A coastal research group needs a tracked weeding robot with a six-axis arm for its trials on tidal flats. Cordgrass seedlings grow back from any root left in the mud, so each plant must come out with its root and surrounding soil, and must leave the site on the robot. People sink on these flats and have only one tide to work in.

The robot must find plants and obstacles, know its position, and send pictures to an operator on shore. A stop button must halt all drives and leave the arm where it stands. If the robot fails, people must be able to free the tracks and tow it off before the water returns. The group will also fit other tools to the arm and use its own survey antenna.

| Need | Target or limit |
|---|---|
| Robots a year | 20 |
| Size without the arm | 2.1 m long, 1.3 m wide, 2.5 m high |
| Mass without harvest | 400 kg at most |
| Mean ground pressure, loaded | 18 kPa at most |
| Driving | 2.5 km/h; channel banks of 15° |
| Reach on the ground | 0.7 m beyond the foremost fixed part |
| Soil taken with each root | at least 45 mm across, 70 mm deep |
| Plant height | up to 150 mm |
| Push into mud; lift | 300 N; 4 kg |
| Harvest carried | 700 N, about 70 kg |
| Running time | 4 h at a mean draw of 900 W |
| Supply | 48 V |
| Sealing | body IP67, equipment above it IP54 |
| Environment | seawater, −10 to 60 °C |
| Tool interface | ISO 9409-1-50-4-M6 |
| Antenna thread | 5/8-11 UNC |

# The design

I start with weight, because mud decides everything below the deck. My estimate for the robot is 300 kg, but the arm and battery could push it to 345 kg. With about 70 kg of harvest I therefore size the running gear for 415 kg, or 4,070 N.

**Keeping 415 kg on top of the mud**

Each track is 180 mm wide, with 750 mm between its first and last road wheels. Mean pressure is 4,070 N / (2 × 0.18 × 0.75 m²) = 15 kPa. A 140 mm track would give 19 kPa and miss the limit.

Road wheels on fixed axles would be simpler, but a stone could then put a whole side's load on one wheel pair. I use four trailing arms per side, each with a spring and damper. They swing from 4° of droop to 7° of bump, about 43 mm at the wheel. The price is clearance: the belly stands 96 mm above ground at ride height and about 68 mm with all arms at full bump.

The sprocket has 13 teeth at 60 mm pitch, so one turn moves the robot 780 mm. On a 15° bank the slope takes 4,070 × sin 15° = 1,050 N. If soft mud resists with a fifth of the normal load, that adds 790 N. Two motors at 150 N m on a 124 mm pitch radius give 2,420 N against this 1,840 N. At 64 rpm the speed is 3.0 km/h.

The motors must fit between the hull's two drive doublers, 570 mm apart. Two in-line units, each a 120 mm gearbox behind a 242 mm motor, would need 724 mm. I choose right-angle gearboxes, with the motors lying along the hull. Each sprocket has its own shaft in two 35 mm bearings, so the gearbox does not carry the track's pull. A 10 mm doubler spreads that overhung load into the hull side.

At the front, a 900 N spring tensions the idler through a jack screw. Screwed home, the jack lets the idler back 40 mm so that the track can be changed.

**Taking the root with the shoot**

A gripper on the shoot is light, but it tears the stem and leaves the root. A plain corer takes the soil too, but may not hold it. Suction under a 54 mm plug can reach 0.1 N/mm² × 2,290 mm² = 229 N. Mud adhering at 5 kPa to an 80 mm deep wall holds only about 68 N. The plug could stay behind.

So the hand has a hardened 54 mm cutter and a curved spade that swings under its mouth. A 400 N electric cylinder in a second tube drives the spade through a crosshead, link and crank. With the spade shut, the lever is 71 mm and the edge gets about 410 N. An ejector piston stands 250 mm behind the cutting edge. At a dig of 80 mm this leaves 170 mm for the shoot, enough for seedlings but not for grown grass. The open spade's edge stands only about 14 mm behind the cutter's, so it enters the mud too. Whether 300 N drives both in needs testing on each kind of mud.

**An arm from the nose to the basket**

The arm stands at the nose, with its shoulder 770 mm up. Links of 730 and 515 mm and a wrist offset of 172 mm put the tool's axis up to 1,417 mm ahead of the turning axis. The lidar is the foremost fixed part, 555 mm ahead of that axis, so 0.86 m remains beyond it.

At work the shoulder holds most with the arm level and the hand hanging. From estimated link masses, its moment is 9.81 × (28 × 0.365 + 9 × 1.245 + 24 × 1.417) = 544 N m. The last mass includes 4 kg of load. The shoulder motor gives 5.4 N m; through 161:1 at 70% that is about 600 N m. This is only a tenth more, so the links must be weighed before full reach is released. At the required reach the elbow bends, and the moment falls to 9.81 × (28 × 0.333 + 9 × 1.083 + 24 × 1.255) = 483 N m. Pulling with 300 N at the required reach adds 377 N m. Counted on the full 544 N m, the total of 921 N m needs the 1,140 N m peak rating, and only briefly.

| Axis | Need, hand hanging | Rated / peak |
|---|---|---|
| J1, turning | about 140 N m on a 15° bank | 600 / 1,140 N m |
| J2, shoulder | 544 N m holding, 921 N m pulling | 600 / 1,140 N m |
| J3, elbow | 207 N m holding, 413 N m pulling | 280 / 480 N m |
| J4, first wrist | 40 N m holding, 92 N m pulling | 80 / 200 N m |
| J5, second wrist | 80 N m from 100 N sideways at the tip | 80 / 200 N m |
| J6, tool | twisting the plug free, to be measured | 80 / 200 N m |

The tool tip lies 803 mm from the wrist, so a sideways load above 100 N exceeds the rating of J5. J4 already holds 40 N m, so about 50 N can be too much for it. The hand must enter straight. Holding the loaded hand tilted, as over the basket, takes about 80 N m at J4 by estimate. That is its whole rating, so such poses must be short.

Planetary reducers would be sturdy, but 5 arcminutes of play at the shoulder moves the tool's axis by 2 mm. Strain wave units avoid that play and leave a hollow centre for cables. They carry the output on their own crossed-roller bearings. One joint design in three sizes serves all six axes, each with a spring-applied brake and encoders on motor and output.

**Power, cables and a safe stop**

Four hours at 900 W takes 3,600 Wh. The 48 V, 80 Ah pack holds 3,840 Wh and weighs 32 kg. It slides out through a rear hatch, above the drive motors. Only 240 Wh, or 6%, is left over, but at −10 °C, or with age, such a pack can lose a fifth, and 0.8 × 3,840 / 900 gives only 3.4 h. Cold and age together leave 0.8 × 3.4 = 2.7 h. Before release, a pack of at least 3,600 / 0.8² = 5,625 Wh must be chosen and its bay in the hull enlarged. At the present weight per Wh it adds 15 kg, and at the present volume per Wh it takes 37 litres instead of 25. Tow eyes, cross beams and deck let the bay grow to about 32 litres at most. The rest must come from a denser pack, a longer hull or the place of the switchgear ahead of the bay, and which of them is still to be worked out.

Arm power and data run through the hollow joints. The hand's 14 mm cable cannot pass the small joints' 13 mm bores, so it runs outside with loops at elbow and wrist. Those loops can snag, and they limit how far the wrist may turn with the hand fitted. They need guides that keep them close to the arm; the model has only cable ties.

The stop button drops two contactors in series. The brakes close, and the hand's self-locking screws hold. For towing, two handles on the rear wall release the track brakes by cable, and four welded eyes take shackles. I buy the lidar, cameras, radio, antenna stand, controllers, motors, reducers, bearings, tracks and dampers.

**Making twenty a year**

Hull, box, tray and basket are laser-cut and bent 5052 aluminium, mostly welded. This needs no special dies and suits flat panels with many openings. The hull has a 4 mm belly, 5 mm sides and a 10 mm deck frame.

Joint housings, arm base and links are sand-cast A356. Their curved, hollow shapes would waste much of a solid block, while 20 to 60 housings of each size do not justify die-casting tools. Casting asks for draft and machining stock; gear seats, necks and spigots are then machined. Joint caps are printed in nylon powder, so they need no moulds. Shafts, bearing hubs and wheels are turned, and swing arms and idler hubs are milled. Axles and pins are 316 stainless; the cutter is 420 so that it can be hardened.

**Building it and getting back in**

The hull is welded, coated and leak-tested first. Motors and sprockets follow, then each complete track frame bolts to three cross beams. Battery, deck, box, tray and mast go on from below upward. The arm is built joint by joint from its base, and the hand goes on last.

The battery comes out after eight hatch screws. The track drivers are harder to reach: they sit under the deck lid, below the control box, so the box must come off first, with the tray and basket that stand on it. I accept that to keep the drivers inside the IP67 hull.

**Verdicts**

| Target | Verdict |
|---|---|
| 20 a year | the processes suit it, without special dies; shop hours and suppliers' deliveries to be worked out |
| Size | met: 1.82 × 1.16 × 2.21 m |
| Mass | met on the estimate of 300 to 345 kg, and at up to 360 kg with the larger pack; to be weighed |
| Ground pressure | met: mean 15 kPa, or 16 kPa with the larger pack; peaks under the wheels to be tested |
| Speed | met: 3.0 km/h |
| 15° bank | motor force met; grip to be tested |
| Reach | met: 0.7 m, and up to 0.86 m if the weighed links allow it |
| Soil with the root | width met: 54 mm; the hand has room for 80 mm of depth, but whether 300 N reaches it is to be tested |
| Plant height | met: 170 mm |
| Push and lift | joint torque met for 300 N and 4 kg at the required reach with the hand hanging; holding at full reach depends on the weighed links; penetration and holding the hand tilted to be tested |
| Harvest | 700 N is allowed for in ground pressure and drive; basket and tray to be tested under it |
| Running time | missed: a cold or aged pack lasts about 3.4 h, and one that is both about 2.7 h; only a new, warm one reaches 3,840 / 900 = 4.3 h; the larger pack is to be worked out, then tested cold and aged |
| 48 V | met: pack, track and joint motors and their brakes are 48 V; a converter feeds the 24 V parts |
| IP67 and IP54 | to be tested |
| Seawater, −10 to 60 °C | to be tested, above all heat in the sealed hull and box; at 60 °C outside, the hull gets warmer than the usual 60 °C limit of LiFePO4 cells, so cooling or a pack rated for more must be worked out first |
| Tool flange, antenna thread | met: four M6 on a 50 mm circle, with 31.5 mm pilot and 6 mm pin; 5/8-11 UNC stud |
| Sensing, position, pictures to shore, stop, towing | provided; to be tested |

The box, radio, basket and mast also take away part of the arm's turning range. Each of them must become a no-go zone in the arm controller, which then refuses any move that would take arm or hand into one. These zones, and a time limit for tilted poses, are not set yet. The model still has the 3,840 Wh pack in a bay that has not been enlarged.

design.py (build123d, millimetres) builds the pieces and their assembly, and ends with product, the parts list, where each made piece names the folder of its shop programs. Part 1 of 5:

FILE: design.py
"""Tracked tidal-flat weeding robot: carrier, six-axis arm, pulling hand, control box, basket and mast."""
import math
from collections import defaultdict
from dataclasses import dataclass
from functools import cache

from build123d import *


# ---------------------------------------------------------------- standard sizes
PITCH = {3: 0.5, 4: 0.7, 5: 0.8, 6: 1, 8: 1.25, 10: 1.5, 12: 1.75, 16: 1.5, 25: 1.5}  # M16 and M25 are the fine threads of glands and connectors
TAP_DRILL = {3: 2.5, 4: 3.3, 5: 4.2, 6: 5, 8: 6.8, 10: 8.5, 12: 10.2, 16: 14.5, 25: 23.5}
CLEAR = {3: 3.4, 4: 4.5, 5: 5.5, 6: 6.6, 8: 9, 10: 11, 12: 13.5, 16: 16.5, 25: 25.5}
CAP_HEAD = {3: 5.5, 4: 7, 5: 8.5, 6: 10, 8: 13, 10: 16, 12: 18}
HEX_KEY = {3: 2.5, 4: 3, 5: 4, 6: 5, 8: 6, 10: 8, 12: 10}
ACROSS_FLATS = {6: 10, 8: 13, 10: 16, 16: 24, 25: 30}
CLINCH_M6 = (8.7, 11, 4)  # shank, body, height
SLIDE, NECK_PLAY = 0.04, 0.16  # play of a pilot, and of a spigot in a neck, off the shaft
GEAR_PLAY = 0.08  # of a bought gear in its housing
STRETCH = 0.019  # a seal ring's bore is so much under its seat
PRESS, TUBE_PRESS = 0.05, 0.04  # interference on the shaft: ground steel (u6), turned aluminium
JOURNAL, SEAT_GRIP = 0.01, 0.015  # a bearing's journal is so much over (k5), and a wheel's or sprocket's seat so much under (M7); these bearings are C3
SEAT_PLAY, END_FLOAT = 0.02, 0.3  # a motor bearing's seat is so much over (G6); an axle's collar is so much longer than the land between its bearings
FOAM_T, GASKET_T, SPACER_D = 6, 4, 12  # gaskets as cut, and as squeezed down to their spacers; the foam is closed-cell EPDM
SPACER_HOLE = 11.5  # the foam grips its spacers
GLAND_WASHER_T, GLAND_LIFT = 1.5, 1.2  # a gland's rubber washer, free and squeezed
LEAD_IN = 0.5
EDGE_BREAK = 0.3  # on cut edges that hands meet, where a piece is too large to tumble
BRG_6004, BRG_6007 = (20, 42, 12), (35, 62, 14)  # bore, outside, width
MUD_SEAL = (26, 42, 7)  # outside each wheel bearing
CONNECTOR_L, CONNECTOR_THREAD = 45, 14  # outside the wall with its plug, and inside
KEY_W, KEY_H, KEY_L, KEY_SEAT, KEY_RISE = 8, 7, 56, 4, 3.3  # DIN 6885 A
ISO_PCD, ISO_PILOT, ISO_PIN = 50, 31.5, 6  # ISO 9409-1-50-4-M6

# ---------------------------------------------------------------- running gear
TRACK_Y, TRACK_W, TRACK_PITCH = 410, 180, 60  # width and pitch
BELT_T, LUG_H, HORN_H = 14, 14, 14
HORN_IN, HORN_W = 37, 10  # the guide horns run between the wheels, 4 outside the frame plates
WHEEL_D, IDLER_D, ROLLER_D, WHEEL_W = 136, 180, 104, 36
WHEEL_Z = WHEEL_D / 2 + BELT_T + LUG_H
WHEEL_X = [-345 + 250 * k for k in range(4)]
ARM_REACH = (220, -116)  # from a swing arm's pivot to its wheel
ARM_ROLLER = (99, -63)  # from the first pivot to the lower roller
PIVOTS = [(x - ARM_REACH[0], WHEEL_Z - ARM_REACH[1]) for x in WHEEL_X]
ARM_HUMP = (90, -2)
EYE_LOW, EYE_TOP = (154, -62), (185, 92)  # the damper's eyes, from the pivot: it stands within about 10 degrees of square to its lever
DAMPER_L = math.dist(EYE_LOW, EYE_TOP)
SWING = (-4, 7)  # degrees of droop and of bump from the ride height
IDLER = (-578, 287)
TAKE_UP, RECOIL, SLACK_OFF = 20, 5, 40  # the idler's way forward on its spring, back to its stop, and back with the jack screwed home to change the track
IDLER_TAIL, SPRING_POCKET = 32, (36, 8)  # the hub's rear face from its axle; the seat in it, across and deep
SHOE_R, SHOE_TAIL, SHOE_LIP, SHOE_PLAY = 28, 34, 6, 0.2
SHOE_PIN, SHOE_PIN_AT = (6, 60), (20, 21)
IDLER_SPRING = (25, 35, 48)  # bore, outside and fitted length: 69 free, so 900 N, which holds the track at 500 N
JACK_X, JACK_T, JACK_TAB, JACK_SEAT, JACK_L = -424, 10, 33, (19, 2), 80  # the jack's plate: middle, thickness, its tabs above and below the screw, the head's seat; the screw
JACK_NUT_D, JACK_FLANGE, JACK_TAIL, JACK_THREAD = 24, (58, 6), 11, 25
PLATE_NOSE, PLATE_CHIN = 40, 24  # the frame plate's radii round the idler's slot and the first pivot
ROLLERS = [(x, 325) for x in (-220, 180, 455)]
BEAMS, BEAM_D = [(-335, 292), (20, 305), (258, 298)], 40
TAIL_STAY = (400, 240)  # a pin like the pivots' ties the frame plates' tails together
SPROCKET, TEETH, SPROCKET_T = (595, 172), 13, 10
SPROCKET_ROOT, SPROCKET_TIP = 117, 130
GEARBOX, MOTOR_L = 126, 242
MOTOR_AXIS, BRAKE_LEVER, BRAKE_LUG, LEVER_L = 62, 262, 296, 104  # from the gearbox's flange; the brake's hand lever and its cable's lug, from the output; their reach from the motor's axis
HUB_PCD, HUB_PILOT, SHAFT_D = 62, 45, 28
FRAME_GAP, FRAME_T = 50, 8  # between the two frame plates, and their thickness
FRAME_OUT = FRAME_GAP / 2 + FRAME_T
ARM_W, ARM_WEB, ARM_BOSS, PIVOT_BOSS, AXLE_BOSS_W = 46, 20, 29, 26, 62
BRG_GAP = ARM_W / 2 - BRG_6004[2]  # from the middle to a wheel bearing's shoulder
WHEEL_IN = 48  # from the track's middle to a wheel's inner face
HUB_SPIGOT, PIN_D, PIN_SPIGOT, BUSH_D, SPACER_SPIGOT = 48, 20, 16, 23, 20
AXLE_HALF, WHEEL_SEAT, EYE_BUSH_D, FORK_HALF = 50, 28, 10, 20
BUSH_FIT, EYE_BUSH_FIT = (0.08, 0.06), (0.06, 0.04)  # a bush is so much over its seat, which closes its bore by as much; pressed in, the bore is so much over its size (E10)
CARTRIDGE_PCD, CARTRIDGE_L, CARTRIDGE_SEAL = 108, 80, 124  # the O-ring lies outside the screws
SHAFT_COLLAR, OUTER_BEARING = 41, CARTRIDGE_L - 12 - BRG_6007[2]  # between the sprocket's bearings: its diameter and its outer end

# ---------------------------------------------------------------- hull and fenders
HULL_Y, SIDE_T, BELLY_T = 300, 5, 4
HULL_FRONT, HULL_REAR, HULL_FLOOR, HULL_TOP = -470, 700, 96, 487
HULL_LINE = [(HULL_FRONT, HULL_TOP), (HULL_FRONT, 250), (-340, HULL_FLOOR), (HULL_REAR, HULL_FLOOR), (HULL_REAR, HULL_TOP)]
DECK_T, DECK_Y, DECK_FRONT, DECK_REAR = 10, 325, -485, 770
DECK_Z = HULL_TOP + DECK_T
LID_X, LID_L, LID_W, LID_RIM, LID_T = 305, 780, 560, 30, 3
LID_SCREWS = [(LID_X + i * 125, j * 265) for i in range(-3, 4) for j in (-1, 1)] + [(LID_X + i * 375, j * 132) for i in (-1, 1) for j in (-1, 0, 1)]
DECK_SOCKET, DECK_VENT = (-130, 40), (-130, 155)
FENDER_T, FENDER_IN, FENDER_KNEE, FENDER_OUT, FENDER_LOW = 3, 285, 400, 500, 415
FENDER_NOSE, FENDER_BROW, FENDER_TOP = -730, -635, DECK_Z + FENDER_T
FENDER_SCREW_Y, FENDER_SCREW_X = 313, (-465, -300, 740)
BATTERY, BATTERY_Z = (480, 440, 120), 386
HATCH_T, HATCH_RIM, DOOR_T = 10, 24, 5
HATCH = (BATTERY[1] + 4, BATTERY[2] + 2)
HATCH_Z = BATTERY_Z + (HATCH[1] - BATTERY[2]) / 2  # the sill is level with the rails
HATCH_SCREWS = [(y, j * 74) for y in (-210, -70, 70, 210) for j in (-1, 1)]
BATTERY_PLUG, BATTERY_SOCKET, BATTERY_PLAY = (70, 36, 16), (96, 56, 34), 1.5
PLUG_RISE = 25  # off centre, so that the pack goes home only one way up
TETHER_EYE, TETHER_Y, TETHER_HOLE = 276, -16, 15  # from the pack's nose, its side and the rail's end
BULKHEAD_X = HULL_REAR + HATCH_T - BATTERY[0]
BULKHEAD_T, BULKHEAD_TOP, SHELF_FRONT, SHELF_X, SHELF_Z = 4, 475, 44, 132, 270  # its foot is folded forward into a shelf for the switchgear
BULKHEAD_WINDOW = (85, 310, 170, 445)  # either side of the socket
WALL_GROMMETS, MOTOR_GROMMETS = [(x, -18) for x in (-60, -20, 20)], [(x, j * 270) for j in (1, -1) for x in (-20, 20)]
ISOLATOR, ISOLATOR_Z = (88, 60, 50), 240
WALL_UNITS = {"Main fuse": 110, "Battery isolator": 0, "Charge socket": -110}  # across the rear wall, worked from outside
DOUBLER_T, DOUBLER_FRONT, STRINGER_W, STRINGER_LAP, STRINGER_KNEE = 10, 440, 50, 35, 25  # the sprocket's seat inside each side, and the rib above it
DOUBLER_TOP = SHELF_Z - BULKHEAD_T - BELLY_T
MOTOR_Y = HULL_Y - SIDE_T - DOUBLER_T - MOTOR_AXIS
TOW_HANDLES, HANDLE_TAIL = [(j * 195, 272) for j in (-1, 1)], 40  # on the rear wall: pulled and turned, each holds a track's brake open
TOW_EYE_Y, TOW_EYE_Z, TOW_EYE_T, TOW_EYE_R, TOW_EYE_D = 275, 455, 10, 28, 22  # for 3/4 t shackles: to tow, to lash, and to lift under a spreader
LIDAR_X, LIDAR_Z, LIDAR_PCD, BRACKET_T, BRACKET_W = -820, 449, 90, 6, 140
BRACKET_SCREWS = [(y, z) for y in (-45, 45) for z in (385, 415)]
GUSSET_T, GUSSET_L, BRACKET_LOW = 4, 285, 365
RADIO, RADIO_SCREW = (-130, -300), 34

# ---------------------------------------------------------------- box, tray, basket and mast
BOX_X, BOX_L, BOX_W, BOX_LOW, BOX_TOP, BOX_T, BOX_R = 375, 780, 720, 547, 825, 2, 16
BOX_FLOOR_T, RIM_T, RIM_W = 2, 8, 24
BOX_LID_SCREWS = [(i * 376, j * 150) for i in (-1, 1) for j in (-1, 0, 1)] + [(376, j * 300) for j in (-1, 1)] + [(i * 160, j * 346) for i in range(-2, 2) for j in (-1, 1)]
POSTS = [(-376, -300), (-376, 300), (320, -346), (320, 346)]
VENT, LIDAR_GLAND = (-140, 775), (60, 765)  # y and z on the front wall
BOX_GLANDS = STOP_GLAND, RADIO_GLAND = (-290, 590), (-210, 590)
BOX_SOCKETS = ARM_SOCKET, HAND_SOCKET, FEED = (-140, 600), (170, 620), (40, 620)  # with these unplugged the box lifts off the deck lid
RELEASE_BUTTON = (300, 700)
REAR_GLANDS = MAST_GLAND, ANTENNA_GLAND = (-290, 650), (-240, 650)
FOOT_X0, FOOT_X1, FOOT_TOP, FOOT_T, FOOT_SCREW_Z = 90, 510, 580, 4, 566
FOOT_SCREW_X = (125, 300, 475)
MOUNTS = [(i * 300, j * 230) for i in (-1, 1) for j in (-1, 1)]
PANEL, PANEL_T, MOUNT_H, MOUNT_THREAD = (640, 500), 4, 15, 9
PANEL_WINDOWS = [(-215, 55, -25, 175), (90, 70, 230, 170), (-245, -190, -155, -60), (-35, -190, 55, -60), (160, -190, 220, -60)]  # under the units
MAIN_BOARD, MAIN_BOARD_AT, BOARD_T = (130, 90), (-200, -120), 1.6
MAIN_HOLES = [(i * 59, j * 39) for i in (-1, 1) for j in (-1, 1)]
MAIN_PLUGS = {"stop": (-42, -36), "hull": (-14, -36), "hand": (14, -36), "supply": (42, -36), "coil": (-42, 36), "arm": (-14, 36), "computer": (14, 36), "navigator": (42, 36)}
TRAY_X0, TRAY_X1, TRAY_Z, TRAY_T = -42, 732, 890, 3
TRAY_KNEE, TRAY_OUT, TRAY_LOW, LIP_TOP, LIP_LOW = 525, 560, 818, 943, 862
BASKET_X, BASKET_L, BASKET_W, BASKET_TOP, BASKET_T, BASKET_HOLE = 320, 720, 480, 1285, 2, 20
BASKET_ROWS = [928 + 80 * k for k in range(5)]
BASKET_PITCH, BASKET_END_PITCH = 77, 64
BASKET_DRAINS = [k * BASKET_END_PITCH for k in (-2, 0, 2)]
BASKET_PINS, BASKET_KNOBS = [(j * 160, 908) for j in (-1, 1)], [(382, y) for y in BASKET_DRAINS[::2]]  # it slides onto pins at the front; two knobs hold its ears at the rear
MAST, MAST_D, MAST_WALL, MAST_R, MAST_TOP, MAST_REACH, MAST_PCD = (630, -400), 35, 2, 105, 2190, 255, 68
MAST_PAD, MAST_PAD_T = (570, -518, TRAY_X1, -315), 8  # under the tray, from its skirt and rear plate to beyond the post
STOP_BOX, STOP_SCREW, STOP_SEAM = (440, -400), 58, 46
STOP_OUTLET, STOP_HOLE = (-20, 25), (STOP_BOX[0] + 104, STOP_BOX[1] - 20)  # its gland, across and up; where the cable passes the tray
ANTENNA, ANTENNA_Z, ANTENNA_T = (800, -465), 925, 4
ANTENNA_SCREWS = [(ANTENNA[1] + j * 30, 901) for j in (-1, 1)]


@dataclass(frozen=True)
class Unit:
    """A bought electrical unit with a fixing flange: size, places on the plate that carries it, and sockets on its top."""
    l: float
    w: float
    h: float
    places: tuple
    sockets: tuple

    def holes(self):
        rows = (0,) if self.w < 100 else (-self.w / 2 + 12, self.w / 2 - 12)
        return [(i * (self.l / 2 + 7), y) for i in (-1, 1) for y in rows]

    def screws(self):
        return [(x + u, y + v) for x, y in self.places for u, v in self.holes()]


SOCKET_D, SOCKET_H = 14, 8
TRACK_DRIVER = Unit(140, 110, 45, ((0, 190), (0, -190)), ((-50, -38), (-50, 38), (-15, 38), (20, 38), (-20, 0), (20, 0)))
CONTACTOR = Unit(56, 56, 62, ((-43, -90), (43, -90)), ((-18, -18), (18, -18), (18, 18), (-18, 18)))
BREAKERS = Unit(140, 100, 40, ((0, 76),), tuple((x, y) for y in (-30, 30) for x in (-54, -18, 18, 54)))
ARM_CONTROLLER = Unit(240, 180, 70, ((-120, 115),), ((-100, -10), (-100, -45), (-75, -45), (-40, -70), (100, -70), (100, 0), (-100, 70)))
COMPUTER = Unit(190, 150, 62, ((160, 120),), ((-75, -56), (-75, 0), (-30, 28), (-30, -56), (15, -56), (60, -56)))
CONVERTER = Unit(130, 90, 40, ((10, -130),), ((45, -28), (-45, 0)))
NAVIGATOR = Unit(90, 80, 36, ((190, -130),), ((-25, 15), (25, -15)))
HAND_CONVERTER = Unit(30, 20, 14, ((0, -23),), ((-7.5, 0), (7.5, 0)))


# ---------------------------------------------------------------- arm
@dataclass(frozen=True)
class Neck:
    """The socket at a link's end, which takes a spigot under a ring of radial screws."""
    r: float
    bore: float  # radius
    depth: float
    ring: float  # the screws, from the mouth
    screw: int
    length: int  # of the screws
    count: int

    # The O-ring lies inboard of screws and dowel, on a nose that is narrower than the bore, so that it passes their holes untouched.
    step = property(lambda n: n.depth - 6)
    nose = property(lambda n: n.bore - LEAD_IN)
    groove = property(lambda n: n.step + 1.5)


NECK_L, NECK_M, NECK_TUBE, NECK_S = Neck(105, 96, 24, 12, 8, 20, 12), Neck(80, 72, 20, 9, 6, 16, 8), Neck(76, 68, 20, 9, 6, 16, 8), Neck(61, 53, 16.5, 7, 5, 14, 8)


@dataclass(frozen=True)
class Core:
    """What lies about a joint's axis behind its motor: cable tube, encoder and drive board"""
    bore: float  # of the cable tube
    tube: float
    bearing: tuple  # between tube and rotor shaft
    seat: float  # of the motor's encoder ring
    board: float
    posts: float  # the standoffs' circle
    notch: tuple  # where the leads come up: its start and width
    power: float  # the power lead that runs through the tube
    bracket: tuple  # that holds the leads over the board: its angle, and the height of its standoffs

    tube_seat = property(lambda c: c.tube - 0.5)
    shaft_bore = property(lambda c: c.tube + 2)


TRUNK_D, POWER_D, BUS_D = 9, 6, 4  # the leads inside the arm
STANDOFF_H, SHORT_STANDOFF_H = 20, 12
WIDE, NARROW = Core(22, 28, (25, 32, 4), 38, 160, 104, (42, 26), TRUNK_D, (150, STANDOFF_H)), Core(13, 16, (15, 21, 4), 24, 96, 80, (28, 14), POWER_D, (30, SHORT_STANDOFF_H))


@dataclass(frozen=True)
class Joint:
    """One size of arm joint. z runs from the running seam into the housing."""
    r: float
    wall: float
    neck_z: float
    neck_l: float
    neck: Neck  # on its housing
    out: Neck  # that its output enters
    body: float  # the housing's length
    top: float  # with the cap
    top_r: float
    gap: float  # the seal's width
    gear_d: float
    gear_h: float
    gear_step: float  # the fixed ring stands so far behind the output face
    out_d: float
    out_pcd: float
    out_screw: tuple
    out_count: int
    fix_pcd: float
    fix_screw: tuple
    fix_count: int
    wave_d: float
    bearing: tuple
    stator_d: float
    air_d: float
    stack: float
    brake_d: float
    brake_l: float
    ratio: int  # of the catalogue; with the flexspline held, the output turns once in ratio + 1
    core: Core
    lead: float  # the motor's three cores

    gear_face = 2
    gear_end = property(lambda j: j.gear_face + j.gear_h)
    ledge_z = property(lambda j: j.gear_end + j.fix_screw[0] + 2)
    ledge_top = property(lambda j: j.ledge_z + 2 * j.fix_screw[0] + 7)
    case_r = property(lambda j: j.stator_d / 2 + 9)
    ledge_r = property(lambda j: max(j.fix_pcd / 2 - 1.5 * j.fix_screw[0], j.case_r + 1.5))
    bearing_z = property(lambda j: j.gear_end + 3)
    stator_z = property(lambda j: j.bearing_z + j.bearing[2] + 4)
    brake_z = property(lambda j: j.stator_z + j.stack + 18)
    shield_z = property(lambda j: j.brake_z + j.brake_l)
    case_end = property(lambda j: j.shield_z + 3)
    shield_top = property(lambda j: j.case_end + j.bearing[2] + 1)
    head_z = property(lambda j: j.shield_top + STANDOFF_H)
    board_z = property(lambda j: j.head_z + BOARD_T + SHORT_STANDOFF_H)
    register = property(lambda j: j.out_d - 4)  # in the flexspline's flange: it centres the motor on the gear
    lead_holes = property(lambda j: (j.lead + 1, BRAKE_LEAD_D + 1.4))
    wave_seat = property(lambda j: j.bearing[0] - 2)
    brake_seat = property(lambda j: j.bearing[0] + 3)
    rotor_seat = property(lambda j: j.bearing[0] + 5)
    brake_pcd = property(lambda j: j.brake_d - 10)
    shield_pcd = property(lambda j: j.stator_d + 9)
    lead_r = property(lambda j: (j.stator_d + j.brake_d) / 4 - 0.5)
    rim_r = property(lambda j: j.r - SKIRT_T - 0.2)
    rim_bore = property(lambda j: j.r - 10)


LARGE = Joint(113, 6, 150, 150, NECK_L, NECK_L, 278, 305, 102, 8, 190, 56, 22, 160, 140, (8, 25), 12, 180, (6, 55), 18, 112, (40, 62, 12), 115, 74, 30, 92, 32, 160, WIDE, 8)
MIDDLE = Joint(89, 5, 120, 108, NECK_TUBE, NECK_M, 218, 255, 82, 6, 142, 42, 17, 118, 100, (5, 20), 16, 132, (5, 40), 12, 80, (30, 47, 9), 85, 54, 26, 70, 26, 160, NARROW, 5)
SMALL = Joint(63, 5, 92, 76, NECK_S, NECK_S, 174, 222, 55, 4, 110, 32, 13, 90, 77, (4, 16), 16, 102, (4, 35), 12, 62, (25, 37, 7), 70, 42, 18, 56, 22, 100, NARROW, 4)
SKIRT, SKIRT_T, TAPER, LAND, CAP_T, RIM_LEAD = 16, 4.5, 26, 12, 3, 1
CORD, GROOVE_W, GROOVE_H, CAP_CORD = 2, 2.5, 1.6, 3  # O-rings and their grooves
CAP_GROOVE_W, CAP_GROOVE_H = (2.8, 5.1), 2.2  # a dovetail, at its mouth and floor, which keeps the ring in the cap; shallow, since warm nylon grows away from the rim
NECK_PIN, NOSE_RELIEF = (6, 14), 0.2  # the dowel that clocks each neck; a spigot's step stands so far off the socket's
ZERO_MARK = (8, 24, 255)  # a drilled dimple beside a wrist joint's seam: diameter, height and angle
SHAFT_END, SPRING_ROOM, ENCODER_GAP = 11, 1.5, 0.5  # behind the end shield; behind the floating bearing; under the read head
HEAD_PLUG, HEAD_SOCKET_H = (-8, -20), 6.8
LEAD_BRACKET_T, LEAD_GRIP_L, LINING_T, LINING_PROUD = 3, 8, 0.5, 3  # strain relief at both ends of a cable tube, and the lining that covers its bore and rim
TUBE_PLUG_T, TUBE_PLUG_SQUEEZE = 2, 0.3  # the plug in J6's cable tube: its wall, and how far the bore presses it in
BOARD_FLAT = 45  # from the axis to the narrow board's edge on the neck's side, where the leads pass between it and a wrist's rim
BOARD_START, SHIELD_START, LEAD_ANGLES, BRAKE_LEAD_D = 90, 30, (174, 187), 2  # motor and brake leads
DRIVE_PLUGS = {NARROW: {"power tube": (17, 38), "power neck": (-17, 38), "bus tube": (14, -38), "bus neck": (-14, -38), "motor": (-32, 20), "brake": (-22, -16)},
               WIDE: {"power tube": (62, -8), "power neck": (20, 60), "fused neck": (50, 48), "bus tube": (-22, 64), "bus neck": (-40, 56), "motor": (0, -68), "brake": (-62, -26)}}
J1_X, J1_Z, BASE_PLATE, BASE_PLATE_T = -335, 620, (296, 330), 20
BASE_Z = DECK_Z + BASE_PLATE_T
BASE_H, BASE_R, BASE_PCD, BASE_FLANGE, BASE_PAD, BASE_PAD_Z, BASE_PAD_ANGLE = J1_Z - LARGE.gap - BASE_Z, 140, 250, 14, 122, 38, -67.5
GLAND_SEAT, GLAND_SEAT_D = BASE_PAD + 8.5, 36  # spot face on the base's pad
BASE_PADS = (BASE_PAD_ANGLE, BASE_PAD_ANGLE + 180)  # for the connector, and for the vent through which the whole arm breathes
BASE_PINS, BASE_PIN, BASE_SLOT = (12, 168), (8, 132), 10  # the dowels' angles; their diameter and radius; the second enters a slot that points at the first
PLATE_SCREWS = [(i * 118, j * 151) for i in (-1, 0, 1) for j in (-1, 1)]
UPPER_ARM, FOREARM, FOREARM_NECK, FOREARM_BULB = 730, 515, 100, 78
TUBE_L = UPPER_ARM - LARGE.neck_l - MIDDLE.neck_l
TUBE_R0, TUBE_R1, LINK_WALL = 96, 70, 5
FOREARM_END = FOREARM - SMALL.neck_l
FOREARM_ROWS = [(0, 66), (150, 55), (290, 48), (375, 52), (FOREARM_END - 8, NECK_S.r)]  # along it, radius
STRAPS, FOREARM_STRAP_R = (3, 250, 335), 49.1  # along upper arm and forearm
POSE_J1, POSE_UPPER, POSE_FORE, POSE_WRIST = 34, 43, -24.5, -3  # turn to the right, and each link's rise

# ---------------------------------------------------------------- hand: z runs down the tool from the flange's face, x toward the claw
FLANGE_L, ADAPTER_L, ADAPTER_R, ADAPTER_BOSS = 62, 46, 61, 43
RODS, ROD_D = [(i * 35, j * 40) for i in (-1, 1) for j in (-1, 1)], 12
CLAMP_Z, CLAMP_T, CLAMP_EAR, CLAMP_BORE, SLIT = 190, 20, 69, 90.1, 5
HAND_TUBE_D, HAND_TUBE_BORE, HAND_TUBE_Z, HAND_TUBE_L, TUBE_SPACING = 90, 84, 170, 355, 98
HAND_END, PLUG, PLUG_R = HAND_TUBE_Z + HAND_TUBE_L, 20, HAND_TUBE_BORE / 2 - 0.15
CUTTER_L, CUTTER_D, CUTTER_BORE, EJECT = 120, 58, 54, 250  # the piston stands a whole stroke behind the edge, which leaves room for the shoot above its plug
COLLAR_D, COLLAR_FLATS, FLAT_START = 68, 66, 40  # the cutter's upper half carries the claw
PISTON_L = 14
OUTLET_R, OUTLET_Z = 30, -96  # where the ejector cylinder's lead leaves its motor
RAM_END = HAND_END + CUTTER_L - EJECT - PISTON_L
LINER_BORE, LINER_D, LINER_L, LINER_SEAT, LINER_PLAY = 55, 60, 320, 6, 0.4  # it carries the cutter's bore on up the tube
CLAW_T, CLAW_PIVOT, CLAW_R, CLAW_W, CLAW_STROKE = 3, 55, 71.5, COLLAR_FLATS + 3, (-100, 0)  # a curved spade that swings under the whole mouth
CLAW_START, CLAW_ARC, CLAW_EDGE, CLAW_BEVEL = -20, 50, 8, 25  # shut: where its curve starts and how far it runs; the flat ahead of it, and the bevel
CRANK_R, CRANK_ANGLE, LINK_L, LINK_T, LINK_SLOT = 84, 42, 150, 4, 6.4
PIVOT_SPACER, CLAW_WASHER = (6.4, 12, 5), (6.4, 18, 1.6)  # the claw's hardened journals, and the washers that keep its cheeks on them
CLAW_BUSH, PIN_BUSH, BUSH_FLANGE = (12, 14), (8, 10), (20, 1)  # dry-running polymer bushes, which are changed when worn: bore and seat; the flange of a cheek's bush
CROSSHEAD_TOP, CROSSHEAD_L, CROSSHEAD_END, CROSSHEAD_BOSS, NOSE_L = -40, 24, 12, 32, 4  # from its pin
DRAIN_D = 6  # lets air and water out of the tubes
CAMERA_ANGLE, CAMERA_R, CAMERA, CAMERA_HOLES = 90, 82, (124, 29, 26), 95
JUNCTION, JUNCTION_R, JUNCTION_T, JUNCTION_PCD = (24, 114), 60, 6, 108  # the hand's junction box, over the camera: plug and glands hang from its plate
JUNCTION_SOCKET, JUNCTION_GLANDS = (-24, 6), {"ejector": (8, -3), "claw": (8, 24), "camera": (31, 10)}  # from its middle
COVER_R, COVER_H, COVER_FLANGE, COVER_SEAL = 44, 38, 6, 91  # inside; its flange's thickness; its O-ring's bore
CONDUIT_D, HAND_LEAD_D, SADDLE_L, GLAND_L, GLAND_THREAD = 14, 5, 12, 25, 8  # the plug's saddle clamp takes the conduit's pull


# ================================================================ sketches and features
DOWN = (Align.CENTER, Align.CENTER, Align.MAX)
UP = (Align.CENTER, Align.CENTER, Align.MIN)


def polar(r, angle):
    return r * math.cos(math.radians(angle)), r * math.sin(math.radians(angle))


def frame(origin, z, x=None):
    return Plane(origin=origin, x_dir=x, z_dir=z).location


def on_face(points, z, way=1):
    """Places on a face at height z that looks up (1) or down (-1)."""
    return [frame((x, y, z), (0, 0, way)) for x, y in points]


def ring(pcd, count, start=0):
    return [polar(pcd / 2, start + 360 * k / count) for k in range(count)]


def radial(r, z, count, start):
    """Places round a barrel that look outward."""
    return [frame((x, y, z), (x, y, 0), (0, 0, 1)) for x, y in ring(2 * r, count, start)]


def outline(points, plane=Plane.XY):
    """A closed sketch through (u, v) or (u, v, radius); a negative radius is a chamfer."""
    ends = []
    for before, here, after in zip(points[-1:] + points[:-1], points, points[1:] + points[:1]):
        p, size = Vector(here[:2]), here[2] if len(here) > 2 else 0
        a, b = (Vector(before[:2]) - p).normalized(), (Vector(after[:2]) - p).normalized()
        half = math.radians(a.get_angle(b)) / 2
        run = size / math.tan(half) if size > 0 else -size
        ends.append((p + a * run, p + (a + b).normalized() * (size / math.sin(half) - size) if size > 0 else None, p + b * run))
    edges = []
    for (start, middle, end), following in zip(ends, ends[1:] + ends[:1]):
        if middle is not None:
            edges.append(Edge.make_three_point_arc(start, middle, end))
        elif (end - start).length > 1e-6:
            edges.append(Edge.make_line(start, end))
        if (following[0] - end).length > 1e-6:
            edges.append(Edge.make_line(end, following[0]))
    return plane * Face(Wire(edges))


def wrap(circles):
    """The taut line round circles (u, v, r), anticlockwise; it passes a negative r on the other side."""
    spans = []
    for (u0, v0, r0), (u1, v1, r1) in zip(circles, circles[1:] + circles[:1]):
        spans.append(math.degrees(math.atan2(v1 - v0, u1 - u0) - math.acos((r0 - r1) / math.hypot(u1 - u0, v1 - v0))))
    edges = []
    for k, (u, v, r) in enumerate(circles):
        come, go, (un, vn, rn) = spans[k - 1], spans[k], circles[(k + 1) % len(circles)]
        turn = (go - come) % 360 if r > 0 else -((come - go) % 360)
        if 0.01 < abs(turn) < 359.99:
            edges.append(Edge.make_three_point_arc(*(Vector(u, v) + Vector(polar(r, come + turn * f)) for f in (0, 0.5, 1))))
        edges.append(Edge.make_line(Vector(u, v) + Vector(polar(r, go)), Vector(un, vn) + Vector(polar(rn, go))))
    return edges


def panel(u0, v0, u1, v1, r=0):
    return [(u0, v0, r), (u1, v0, r), (u1, v1, r), (u0, v1, r)]


def centred(l, w, r=0):
    return panel(-l / 2, -w / 2, l / 2, w / 2, r)


def folded(line, t, r):
    """The section of a sheet that lies to the left of a line, bent with inside radius r."""
    ways = [(Vector(b) - Vector(a)).normalized() for a, b in zip(line, line[1:])]
    near, far = [], []
    for p, a, b in zip(line, ways[:1] + ways, ways + ways[-1:]):
        turn, across = a.cross(b).Z, Vector(-a.Y - b.Y, a.X + b.X) * (t / (1 + a.dot(b)))
        radii = (0, 0) if abs(turn) < 1e-6 else (r + t, r) if turn > 0 else (r, r + t)
        near.append((*p, radii[0]))
        far.append((p[0] + across.X, p[1] + across.Y, radii[1]))
    return near + far[::-1]


def spin(points, mode=Mode.ADD):
    """Revolves the section (r, z) about z."""
    revolve(outline(points, Plane.XZ), Axis.Z, mode=mode)


def slab(points, z0, z1, mode=Mode.ADD, plane=Plane.XY):
    extrude(outline(points, plane.offset(z0)), z1 - z0, dir=plane.z_dir, mode=mode)


def holes(places, d, depth):
    with Locations(*places):
        Cylinder(d / 2, depth, align=DOWN, mode=Mode.SUBTRACT)


def cut_with(places, points):
    with Locations(*places):
        add(Solid.revolve(outline(points, Plane.XZ), 360, Axis.Z), mode=Mode.SUBTRACT)


def tapped(places, d, depth):
    """Blind threads, drilled 3.5 pitches deeper, with the drill's point."""
    core, floor = TAP_DRILL[d] / 2, depth + 3.5 * PITCH[d]
    cut_with(places, [(0, 0), (d / 2, 0), (d / 2, -depth), (core, -depth), (core, -floor), (0, -floor - core * math.tan(math.radians(31)))])


def countersunk(places, d, depth):
    """For ISO 10642 heads."""
    head = 1.12 * d
    cut_with(places, [(0, 1), (head + 1, 1), (CLEAR[d] / 2, CLEAR[d] / 2 - head), (CLEAR[d] / 2, -depth), (0, -depth)])


def break_edges(sheet, size):
    """Chamfers the cut edges on both faces of the sheet being built. Holes for screws and clinch parts come afterwards, and stay square."""
    if size:
        sides = defaultdict(list)
        for face in sheet.faces():
            for edge in face.edges():
                sides[edge].append(face)
        sharp = {edge for edge, faces in sides.items() if faces[0].normal_at(edge @ 0.5).get_angle(faces[-1].normal_at(edge @ 0.5)) > 1}
        skin = list(sheet.faces().sort_by(SortBy.AREA)[-2:])
        for face in skin:  # on round the bends
            skin.extend({other for edge in face.edges() if edge not in sharp for other in sides[edge]} - set(skin))
        chamfer([edge for face in skin for edge in face.edges() if edge in sharp], size)


def sleeve(bore, d, z0, z1, edge=0):
    return [(bore / 2, z0, -edge), (d / 2, z0, -edge), (d / 2, z1, -edge), (bore / 2, z1, -edge)]


def neck_screws(neck, r=None):
    """The ring of radial screws of a neck whose mouth lies at z = 0 and looks up."""
    return radial(r or neck.r, -neck.ring, neck.count, 180 / neck.count)


def neck_pin(neck, r=None):
    return radial(r or neck.r, -neck.ring, 1, 0)


def neck_bore(neck):
    return [(neck.bore + LEAD_IN, 0), (neck.bore, -LEAD_IN), (neck.bore, -neck.step), (neck.nose, -neck.step - LEAD_IN), (neck.nose, -neck.depth - 1)]


def neck_seat(neck):
    return [(0, 0), *neck_bore(neck), (0, -neck.depth - 1)]


def spigot_nose(neck):
    """A spigot's outline from its tip to the pilot, in the frame of the neck's mouth."""
    nose, step = neck.nose - NECK_PLAY / 2, NOSE_RELIEF - neck.step
    return [(nose - LEAD_IN, -neck.depth), (nose, LEAD_IN - neck.depth), (nose, step), (neck.bore - NECK_PLAY / 2, step)]


def spigot_bore(neck):
    """The radius inside a spigot, whose wall holds the neck's screws."""
    return neck.r - neck.length


def neck_groove(neck):
    """What is turned off a spigot for its nose and its O-ring, in the frame of the neck's mouth."""
    (nose, step), floor, far = spigot_nose(neck)[2], neck.nose - GROOVE_H, -neck.groove - GROOVE_W
    return [(neck.bore, step), (nose, step), (nose, -neck.groove), (floor, -neck.groove), (floor, far), (nose, far), (nose, -neck.depth - 1), (neck.bore, -neck.depth - 1)]


def face_groove(bore, z, way):
    """For an O-ring in a face that looks up (1) or down (-1)."""
    return panel(bore / 2, z - way * GROOVE_H, bore / 2 + GROOVE_W, z)


# ================================================================ standard parts
@cache
def make_screw(standard, d, length):
    with BuildPart() as p:
        tip = [(d / 2, -length, -0.1 * d), (0, -length)]
        if standard == "ISO4762":
            top = d
            spin([(0, top), (CAP_HEAD[d] / 2, top, -0.1 * d), (CAP_HEAD[d] / 2, 0), (d / 2, 0), *tip])
        elif standard == "ISO7380":
            top, r = 0.55 * d, {3: 5.7, 4: 7.6, 5: 9.5, 6: 10.5, 8: 14, 10: 17.5}[d] / 2
            spin([(0, top), (0.45 * r, top), (0.82 * r, 0.6 * top), (r, 0.15 * top), (r, 0), (d / 2, 0), *tip])
        elif standard == "ISO10642":
            top = 0
            spin([(0, 0), (1.12 * d, 0), (d / 2, -0.62 * d), *tip])
        else:
            spin([(0, 0), (d / 2, 0), *tip])
            slab(ring(ACROSS_FLATS[d] / math.cos(math.pi / 6), 6), 0, 0.64 * d)
        if standard != "ISO4017":
            slab(ring(HEX_KEY[d] * (1.15 if standard == "ISO4762" else 0.92), 6), top - 0.4 * d, top, Mode.SUBTRACT)
    return p.part


@cache
def make_nut(d, height):
    with BuildPart() as p:
        slab(ring(ACROSS_FLATS[d] / math.cos(math.pi / 6), 6), 0, height)
        holes(on_face([(0, 0)], height), d, height)
    return p.part


@cache
def make_ring(bore, d, height):
    """Washers, seals and bands: z = 0 to height."""
    with BuildPart() as p:
        spin(sleeve(bore, d, 0, height))
    return p.part


@cache
def make_clinch_nut():
    shank, d, h = CLINCH_M6
    with BuildPart() as p:
        spin([(3, -0.9), (shank / 2, -0.9), (shank / 2, 0), (d / 2, 0), (d / 2, h), (3, h)])
    return p.part


@cache
def make_blind_nut():
    shank, d, _ = CLINCH_M6
    with BuildPart() as p:
        spin([(3, -0.9), (shank / 2, -0.9), (shank / 2, 0), (d / 2, 0), (d / 2, 2), (4, 2), (4, 11.5, -1), (0, 11.5), (0, 10), (3, 10)])
    return p.part


@cache
def make_grommet(hole, wall, bore):
    """z = 0 is the wall's face."""
    r, lip = hole / 2, hole / 2 + 2
    with BuildPart() as p:
        spin([(bore / 2, 2), (lip, 2, 1), (lip, 0), (r, 0), (r, -wall), (r + 0.8, -wall), (r - 0.5, -wall - 2), (bore / 2, -wall - 2)])
    return p.part


@cache
def make_o_ring(bore, cord=CORD):
    with BuildPart() as p:
        Torus((bore + cord) / 2, cord / 2)
    return p.part


@cache
def make_wave_spring(size):
    """Behind the outer ring of a bearing of this size, pressing it; its waves run straight across"""
    bore, d, _ = size
    t, low, high = 0.4, -0.15, SPRING_ROOM - 0.4
    wave = [(d * (k / 6 - 0.5), high if k % 2 else low) for k in range(7)]
    with BuildPart() as p:
        slab(wave + [(x, z + t) for x, z in wave[::-1]], -d, d, plane=Plane.XZ)
        spin(sleeve(d - 0.4 * (d - bore), d - 0.6, -1, SPRING_ROOM + 1), Mode.INTERSECT)
    return p.part


@cache
def make_bearing(size, inner):
    bore, d, width = size
    race = bore + 0.32 * (d - bore)
    with BuildPart() as p:
        if inner:
            spin(sleeve(bore, race, 0, width))
        else:
            seal = d - 0.25 * (d - bore)
            spin([(race / 2 + 0.1, 0.3), (seal / 2, 0.3), (seal / 2, 0), (d / 2, 0), (d / 2, width), (seal / 2, width), (seal / 2, width - 0.3), (race / 2 + 0.1, width - 0.3)])
    return p.part


@cache
def make_gland():
    with BuildPart() as p:
        spin([(5, -GLAND_THREAD), (8, -GLAND_THREAD), (8, 0), (7.6, 0), (7.6, 5.5), (10.6, 5.5), (10.6, 19), (7.6, GLAND_L), (5, GLAND_L)])
        slab(ring(21.9, 6), 0, 3.5)
        holes(on_face([(0, 0)], 4), 10, 5)
    return p.part


@cache
def make_connector(saddle=False):
    """A panel socket with its plug screwed on; z = 0 is its flange."""
    with BuildPart() as p:
        spin([(0, -CONNECTOR_THREAD), (12.5, -CONNECTOR_THREAD, -0.5), (12.5, 0), (14, 0), (14, 8), (16.5, 8, -1), (16.5, 24, -1), (14, 24), (14, 38), (10, CONNECTOR_L), (0, CONNECTOR_L)])
        slab(ring(34.6, 6), 0, 5)
        if saddle:
            slab(centred(20, 32, 6), CONNECTOR_L, CONNECTOR_L + SADDLE_L)
            with Locations((0, 0, CONNECTOR_L + SADDLE_L / 2)), GridLocations(0, 22, 1, 2):
                Cylinder(3, 24, rotation=(0, 90, 0))
    return p.part


@cache
def make_push_button():
    with BuildPart() as p:
        spin([(0, -26), (7, -26), (7, -14), (8, -14), (8, 0), (11, 0), (11, 9, -1), (8, 9), (8, 6), (0, 7)])  # sunk in its collar; its travel is not drawn
    return p.part


@cache
def make_knob():
    with BuildPart() as p:
        spin([(0, -12), (3, -12, -0.6), (3, 0), (8, 0), (8, 54), (20, 58), (20, 70, 3), (0, 70)])
        holes(on_face(ring(48, 6), 70), 16, 16)
    return p.part


@cache
def make_vent():
    with BuildPart() as p:
        spin([(0, -11), (8, -11), (8, 0), (9, 0), (9, 10, 3), (0, 10)])
        slab(ring(21.9, 6), 0, 4)
    return p.part


@cache
def make_key():
    with BuildPart() as p:
        slab(centred(KEY_L, KEY_W, KEY_W / 2), 0, KEY_H)
    return p.part


@cache
def make_standoff(h=STANDOFF_H):
    with BuildPart() as p:
        slab(ring(6.35, 6), 0, h)
        Cylinder(1.5, 5 if h == STANDOFF_H else 6, align=DOWN)
        holes(on_face([(0, 0)], h), 3, 8)
    return p.part


@cache
def make_unit(u):
    with BuildPart() as p:
        slab(centred(u.l + 28, u.w, 4), 0, 4)
        slab(centred(u.l, u.w, 4), 4, u.h)
        holes(on_face(u.holes(), 4), CLEAR[4], 4)
        if u.l > 100:  # cooling fins
            with Locations((0, 0, u.h)), GridLocations(0, 14, 1, int(u.w / 14) - 1):
                Box(u.l, 7, 6, align=DOWN, mode=Mode.SUBTRACT)
        with Locations(*on_face(u.sockets, u.h - 6)):
            Cylinder(SOCKET_D / 2, SOCKET_H + 6, align=UP)
    return p.part


@cache
def make_dowel(d, length, grooved=0):
    """grooved: the length at its top where grooves throw the metal up."""
    with BuildPart() as p:
        top = [(d / 2, length - grooved), (d / 2 + 0.04, length - grooved + 1), (d / 2 + 0.04, length, -0.1 * d)] if grooved else [(d / 2, length, -0.1 * d)]
        spin([(0, 0), (d / 2, 0, -0.1 * d), *top, (0, length)])
    return p.part


# ================================================================ arm: housings and links (A356, sand cast)
def neck_frame(j):
    return frame((j.neck_l, 0, j.neck_z), (1, 0, 0), (0, 0, 1))


def cap_screws(j, r):
    return radial(r, j.body - SKIRT + 5, 3, 60)


def zero_mark():
    return radial(SMALL.r, ZERO_MARK[1], 1, ZERO_MARK[2])


def housing_outside(j, stock=0):
    """The barrel with its neck; with stock, as it is cast."""
    with BuildPart() as p:
        shoulder = j.body - SKIRT  # the rim is cast with its step, so that it is little heavier than the wall
        rim = [(j.r, shoulder), (j.rim_r + stock, shoulder + stock), (j.rim_r + stock, j.body + stock)] if stock else [(j.r, shoulder), (j.rim_r, shoulder), (j.rim_r, j.body, -RIM_LEAD)]
        crown = 0.09 * j.r * bool(stock)  # draft on the end faces
        spin([(0, -stock - crown), *[(j.out.r, -stock)] * bool(stock), (j.out.r, 0), (j.r, TAPER), *rim, (0, j.body + stock + crown)])
        with Locations(neck_frame(j)):
            add(Solid.revolve(outline([(0, -j.neck_l), (j.neck.r, -j.neck_l), (j.neck.r, stock), (0, stock + crown)], Plane.XZ), 360, Axis.Z))
        if j.r - j.neck.r > 5:
            fillet([e for e in p.edges() if e.geom_type == GeomType.BSPLINE], 5)
    return p.part


def housing_room(j, stock=0, reach=0):
    """The room inside; with stock and reach, the core with its prints."""
    inside, seat = j.r - j.wall, j.gear_d / 2 + GEAR_PLAY / 2 - stock
    step = inside - j.gear_d / 2 + 2
    with BuildPart() as neck:
        with Locations(neck_frame(j) * Pos(0, 0, reach)):
            Cylinder(j.neck.bore - 3, j.neck_l + reach, align=DOWN)
        Cylinder(inside + 1, j.ledge_top, align=UP, mode=Mode.SUBTRACT)
    with BuildPart() as p:
        flank = (inside - j.gear_d / 2 + stock) / (inside - j.gear_d / 2)  # the stock carries the slope on
        mouth = j.out.r - j.wall - 0.04 * stock
        spin([(0, -reach), *[(mouth, -reach)] * bool(reach), (mouth, 0), (inside, min(TAPER, j.ledge_z - LAND - step - 2)), (inside, j.ledge_z - LAND - step),
              (seat, j.ledge_z - LAND - step + step * flank), (seat, j.ledge_z - stock, stock), (j.ledge_r, j.ledge_z - stock), (j.ledge_r, j.ledge_top, 3), (inside, j.ledge_top + 8, 4),
              (inside, j.body - SKIRT - 12), (j.rim_bore, j.body - SKIRT - 2), (j.rim_bore, j.body + reach), (0, j.body + reach)])
        add(neck.part)
    return p.part


@cache
def make_housing(j):
    outside, room = housing_outside(j), housing_room(j, reach=1)
    with BuildPart() as p:
        add(outside)
        add(room, mode=Mode.SUBTRACT)
        cut_with([neck_frame(j)], neck_seat(j.neck))
        countersunk([neck_frame(j) * s for s in neck_screws(j.neck)], j.neck.screw, 10)
        holes([neck_frame(j) * s for s in neck_pin(j.neck)], NECK_PIN[0], 10)
        holes(on_face(ring(j.fix_pcd, j.fix_count, 180 / j.fix_count), j.ledge_z, -1), j.fix_screw[0], j.ledge_top + 8 - j.ledge_z)
        holes(cap_screws(j, j.rim_r), 4, 8)
        if j is SMALL:
            r = ZERO_MARK[0] / 2
            cut_with(zero_mark(), [(0, 1), (r, 1), (r, -LEAD_IN), (0, -LEAD_IN - r * math.tan(math.radians(31)))])
    return p.part


def cap_groove(j):
    """The middle of the groove in the skirt: its O-ring seals on the housing's rim, and needs no clamping."""
    return j.body - 4


@cache
def make_cap(j):
    bore, floor = j.r - SKIRT_T, j.rim_r + CAP_GROOVE_H
    high, low = ([(r, cap_groove(j) + way * w / 2) for r, w in zip((bore, floor), CAP_GROOVE_W)] for way in (1, -1))
    knee, waist = j.body - 2, j.body + 8  # where the cone starts, outside and inside
    waist_r = j.r - (j.r - j.top_r) * (waist - knee) / (j.top - knee) - CAP_T
    with BuildPart() as p:
        spin([(bore, j.body - SKIRT, -LEAD_IN), (j.r, j.body - SKIRT), (j.r, knee), (j.top_r, j.top, 4), (0, j.top), (0, j.top - CAP_T), (j.top_r - CAP_T, j.top - CAP_T, 2),
              (waist_r, waist), (j.r - 9, j.body + 3), (j.r - 9, j.body), (bore, j.body), *high, *low[::-1]])
        holes(cap_screws(j, j.r), CLEAR[4], 6)
        holes(cap_screws(j, j.r + 1), 8.5, 1.6)
    return p.part


def base_room(stock=0):
    """The inner wall, from the foot up; with stock, as it is cast."""
    r = NECK_L.bore - 3
    return [(r - 4, -stock), (r - 2, BASE_H + stock)] if stock else [(104, 0), (r, BASE_H - NECK_L.depth - 2), (r, BASE_H)]

def base_body(stock=0):
    n, root, top = NECK_L, 112, BASE_H - NECK_L.depth - 2
    with BuildPart() as ribs:
        with PolarLocations(0, 8, 22.5):
            add(Solid.extrude(outline([(-6, BASE_FLANGE - 1), (6, BASE_FLANGE - 1), (4, top), (-4, top)], Plane.YZ.offset(n.r - 2)), (40, 0, 0)))
        spin([(n.r - 1, BASE_FLANGE - 1), (BASE_R - 3, BASE_FLANGE - 1), (BASE_R - 4, BASE_FLANGE + 5), (n.r - 1, top - 1)], Mode.INTERSECT)
    with BuildPart() as p:
        draft = 0.3 * stock
        spin([(BASE_R + stock, -stock), (BASE_R + stock - draft, BASE_FLANGE), (root, BASE_FLANGE, 4), (n.r + 0.5, top), (n.r, BASE_H + stock), *base_room(stock)[::-1]])
        add(ribs.part)
        for angle in BASE_PADS:
            pad = [Plane.XY.offset(z).rotated((0, 0, angle)) for z in (BASE_FLANGE - 1, BASE_PAD_Z + 22)]
            loft([outline(panel(n.r, -23, BASE_PAD + 10.5, 23), pad[0]), outline(panel(n.r - 4, -21, BASE_PAD + 9.5, 21), pad[1])], ruled=True)
    return p.part


def base_gland():
    return radial(GLAND_SEAT, BASE_PAD_Z, 1, BASE_PAD_ANGLE)[0]


def base_vent():
    return radial(GLAND_SEAT, BASE_PAD_Z, 1, BASE_PADS[1])[0]


def base_pins():
    return [polar(BASE_PIN[1], angle) for angle in BASE_PINS]


@cache
def make_arm_base():
    body, mouth = base_body(), Pos(0, 0, BASE_H)
    with BuildPart() as p:
        add(body)
        cut_with([mouth], neck_seat(NECK_L))
        countersunk([mouth * s for s in neck_screws(NECK_L)], NECK_L.screw, 10)
        holes([mouth * s for s in neck_pin(NECK_L, NECK_L.r + 1)], NECK_PIN[0], 11)
        locating, (x, y) = base_pins()
        holes(on_face([locating], BASE_FLANGE), BASE_PIN[0], BASE_FLANGE)
        with BuildSketch(), Locations((x, y)):
            SlotOverall(BASE_SLOT, BASE_PIN[0])
        extrude(amount=BASE_FLANGE, mode=Mode.SUBTRACT)
        holes(on_face(ring(BASE_PCD, 8), BASE_FLANGE), CLEAR[10], BASE_FLANGE)
        holes(on_face(ring(BASE_PCD, 8), BASE_FLANGE + 2), 18, 3)
        holes([base_gland()], 25, 42)
        holes([base_vent()], 16, 42)
        holes([seat * Pos(0, 0, BASE_R - GLAND_SEAT) for seat in (base_gland(), base_vent())], GLAND_SEAT_D, BASE_R - GLAND_SEAT)
    return p.part


def upper_arm_section(stock=0):
    """Outside and inside of the tapered tube, from the shoulder's seam at z = 0."""
    a, b = NECK_L, NECK_TUBE
    ra, rb = a.bore - NECK_PLAY / 2 + stock, b.bore - NECK_PLAY / 2 + stock
    outside = [(ra, -a.depth - stock, -1), (ra, -stock), (a.r, -stock), (a.r, 6), (TUBE_R0, 20), (TUBE_R1, TUBE_L - 16), (b.r, TUBE_L - 5), (b.r, TUBE_L + stock), (rb, TUBE_L + stock), (rb, TUBE_L + b.depth + stock, -1)]
    inside = [(spigot_bore(b), TUBE_L + b.depth + stock), (spigot_bore(b), TUBE_L - 4), (TUBE_R1 - LINK_WALL, TUBE_L - 30), (TUBE_R0 - LINK_WALL - 1, 36), (spigot_bore(a), 4), (spigot_bore(a), -a.depth - stock)]
    return outside, inside


@cache
def make_upper_arm():
    with BuildPart() as p:
        spin(sum(upper_arm_section(), []))
        for neck, mouth in ((NECK_L, Location()), (NECK_TUBE, frame((0, 0, TUBE_L), (0, 0, -1), (1, 0, 0)))):
            holes([mouth * s for s in neck_screws(neck, neck.bore)], neck.screw, 14)
            holes([mouth * s for s in neck_pin(neck, neck.bore)], NECK_PIN[0], 14)
            cut_with([mouth], neck_groove(neck))
    return p.part


def forearm_frames():
    """The mouth of the elbow's neck, and that of the wrist housing's neck."""
    return Pos(0, 0, FOREARM_NECK), frame((FOREARM_END, 0, 0), (-1, 0, 0), (0, 0, -1))


def forearm_solid(wall=0, stock=0, reach=0):
    """The outer body, or with wall the room inside: an elbow bulb about z and a waisted tube along x."""
    n, r, tip = NECK_M, NECK_M.r - wall, FOREARM_END + NECK_S.depth + stock
    with BuildSketch(Plane.XY) as tube:
        with BuildLine():
            if wall:
                bore = spigot_bore(NECK_S)
                rows = [(x, radius - wall) for x, radius in FOREARM_ROWS[:-1]] + [(FOREARM_END - 30, 50), (FOREARM_END - 2, bore)]
                end = [(tip + reach, bore), (tip + reach, 0)]
            else:
                rows, spigot = FOREARM_ROWS, NECK_S.bore - NECK_PLAY / 2 + stock
                end = [(FOREARM_END + stock, NECK_S.r), (FOREARM_END + 1.2 * stock, spigot), (tip - 1, spigot), (tip, spigot - 1), (tip + 2 * stock, 0)]
            Spline(*rows)
            Polyline(rows[-1], *end, (0, 0), rows[0])
        make_face()
    with BuildPart() as p:
        top = FOREARM_NECK + stock + reach
        mouth = [(r, FOREARM_NECK - 34), (n.bore - 3, FOREARM_NECK - 22), (n.bore - 3, top), (0, top)] if wall else [(r, top), (0, top + 2.5 * stock)]
        spin([(0, wall - FOREARM_BULB), (r, wall - FOREARM_BULB, 55 - wall), *mouth])
        revolve(tube.sketch, Axis.X)
        fillet([e for e in p.edges() if e.geom_type == GeomType.BSPLINE and e.bounding_box().max.X < 100], 12 + wall)
    return p.part


@cache
def make_forearm():
    outside, room, (elbow, wrist) = forearm_solid(), forearm_solid(LINK_WALL, reach=1), forearm_frames()
    with BuildPart() as p:
        add(outside)
        add(room, mode=Mode.SUBTRACT)
        cut_with([elbow], neck_seat(NECK_M))
        countersunk([elbow * s for s in neck_screws(NECK_M)], NECK_M.screw, 10)
        holes([wrist * s for s in neck_screws(NECK_S, NECK_S.bore)], NECK_S.screw, 8)
        holes([elbow * s for s in neck_pin(NECK_M)] + [wrist * s for s in neck_pin(NECK_S, NECK_S.bore)], NECK_PIN[0], 10)
        cut_with([wrist], neck_groove(NECK_S))
    return p.part


@cache
def make_base_plate(edge=EDGE_BREAK):
    with BuildPart() as p:
        slab(centred(*BASE_PLATE, 16), 0, BASE_PLATE_T)
        holes(on_face([(0, 0)], BASE_PLATE_T), 200, BASE_PLATE_T)
        break_edges(p, edge)
        holes(on_face(ring(BASE_PCD, 8), BASE_PLATE_T), 10, BASE_PLATE_T)
        holes(on_face(base_pins(), BASE_PLATE_T), BASE_PIN[0], BASE_PLATE_T)
        holes(on_face(PLATE_SCREWS, BASE_PLATE_T), CLEAR[10], BASE_PLATE_T)
    return p.part


# ================================================================ arm: what the joints hide
def output_flange_section(j):
    n, web = j.out, -j.gap - 2
    pilot, spigot, seat = j.wave_d / 2 + 1 - SLIDE / 2, n.bore - NECK_PLAY / 2, j.core.tube_seat / 2
    return [(seat, web, -LEAD_IN), (spigot_bore(n), web, 1), (spigot_bore(n), -j.gap - n.depth), *[(r, z - j.gap) for r, z in spigot_nose(n)], (spigot, -j.gap), (n.r - 3, -j.gap), (n.r - 3, -1),
            (j.out_d / 2, -1), (j.out_d / 2, j.gear_face), (pilot, j.gear_face), (pilot, j.gear_face + 3, -LEAD_IN), (seat, j.gear_face + 3)]


@cache
def make_output_flange(j):
    n, web = j.out, -j.gap - 2
    with BuildPart() as p:
        spin(output_flange_section(j))
        cut_with([Pos(0, 0, -j.gap)], neck_groove(n))
        holes(on_face(ring(j.out_pcd, j.out_count), web, -1), CLEAR[j.out_screw[0]], j.gap + 4)
        holes([Pos(0, 0, -j.gap) * s for s in neck_screws(n, n.bore)], n.screw, n.length - 7)
        holes([Pos(0, 0, -j.gap) * s for s in neck_pin(n, n.bore)], NECK_PIN[0], n.length - 7)
    return p.part


def tube_bearing_z(j):
    return j.shield_top + SHAFT_END - j.core.bearing[2]


@cache
def make_cable_tube(j):
    c, end = j.core, j.head_z + 4
    seat, journal = (c.tube_seat + TUBE_PRESS) / 2, (c.bearing[0] + JOURNAL) / 2
    with BuildPart() as p:
        spin([(c.bore / 2, -j.gap - 2, -0.3), (seat, -j.gap - 2, -LEAD_IN), (seat, j.gear_face + 3), (c.tube / 2, j.gear_face + 3), (c.tube / 2, tube_bearing_z(j)), (journal, tube_bearing_z(j)), (journal, end, -0.3), (c.bore / 2, end, -0.2)])
    return p.part


@cache
def make_tube_lining(j):
    """From the lower strain relief to beyond the tube's rim."""
    with BuildPart() as p:
        spin(sleeve(j.core.bore - 2 * LINING_T, j.core.bore + 0.08, LEAD_GRIP_L - j.gap - 2, j.head_z + 4 + LINING_PROUD))
    return p.part


@cache
def make_lead_grip(c):
    """A split rubber bush, which its seat squeezes onto power lead and bus; air passes beside them. z = 0 is under its collar, the power lead lies toward +x."""
    r = c.bore / 2 + 0.2
    with BuildPart() as p:
        spin([(0, -LEAD_GRIP_L), (r, -LEAD_GRIP_L, -LEAD_IN), (r, 0), (r + 2, 0), (r + 2, 2, 1), (0, 2)])
        extrude(Face(Wire(wrap([(BUS_D / 2, 0, c.power / 2), (-c.power / 2, 0, BUS_D / 2)]))), LEAD_GRIP_L, both=True, mode=Mode.SUBTRACT)
    return p.part


@cache
def make_tube_plug(c):
    """A hollow rubber plug for a cable tube. z = 0 is under its collar."""
    r = c.bore / 2 + TUBE_PLUG_SQUEEZE
    with BuildPart() as p:
        spin([(0, 0), (r - TUBE_PLUG_T, 0), (r - TUBE_PLUG_T, -LEAD_GRIP_L), (r, -LEAD_GRIP_L, -LEAD_IN), (r, 0), (r + 2, 0), (r + 2, TUBE_PLUG_T, 1), (0, TUBE_PLUG_T)])
    return p.part


@cache
def make_lead_bracket(c):
    """It stands on two of the board's posts and takes the leads' twist off the plugs."""
    eye, posts = c.bore / 2 + 4, [polar(c.posts / 2, angle) for angle in (-60, 60)]
    with BuildPart() as p:
        for post in posts:
            extrude(Face(Wire(wrap([(0, 0, eye - 2), (*post, 5)]))), LEAD_BRACKET_T)
        Cylinder(eye, LEAD_BRACKET_T, align=UP)
        holes(on_face([(0, 0)], LEAD_BRACKET_T), c.bore, LEAD_BRACKET_T)
        holes(on_face(posts, LEAD_BRACKET_T), CLEAR[3], LEAD_BRACKET_T)
    return p.part


@cache
def make_gear_fixed(j):
    """The crossed-roller bearing's outer ring with the flexspline."""
    wave, front = j.wave_d / 2, j.gear_face + j.gear_step
    with BuildPart() as p:
        spin([(j.out_d / 2 + 0.2, front), (j.gear_d / 2, front), (j.gear_d / 2, j.gear_end), (j.register / 2, j.gear_end), (j.register / 2, j.gear_end - 2.4), (wave + 0.2, j.gear_end - 2.4),
              (wave + 0.2, j.gear_face + 5), (wave + 0.8, j.gear_face + 5), (wave + 0.8, j.gear_end - 3), (j.out_d / 2 + 0.2, j.gear_end - 3)])
        spin(face_groove(j.out_d + 1, j.gear_end, 1), Mode.SUBTRACT)
        holes(on_face(ring(j.fix_pcd, j.fix_count, 180 / j.fix_count), j.gear_end), CLEAR[j.fix_screw[0]], j.gear_h)
    return p.part


@cache
def make_gear_output(j):
    """The circular spline with the bearing's inner ring."""
    with BuildPart() as p:
        spin(sleeve(j.wave_d + 2, j.out_d, j.gear_face, j.gear_end - 3.2))
        spin(face_groove(j.wave_d + 4, j.gear_face, -1), Mode.SUBTRACT)
        holes(on_face(ring(j.out_pcd, j.out_count), j.gear_face, -1), j.out_screw[0], 2.5 * j.out_screw[0])
    return p.part


@cache
def make_wave_generator(j):
    front = j.gear_face + 5
    with BuildPart() as p:
        spin([(j.wave_seat / 2, front), (j.wave_d / 2, front), (j.wave_d / 2, front + j.gear_step - 3), (j.wave_seat / 2 + 6, front + j.gear_step - 3), (j.wave_seat / 2 + 6, j.gear_end - 6), (j.wave_seat / 2, j.gear_end - 6)])
    return p.part
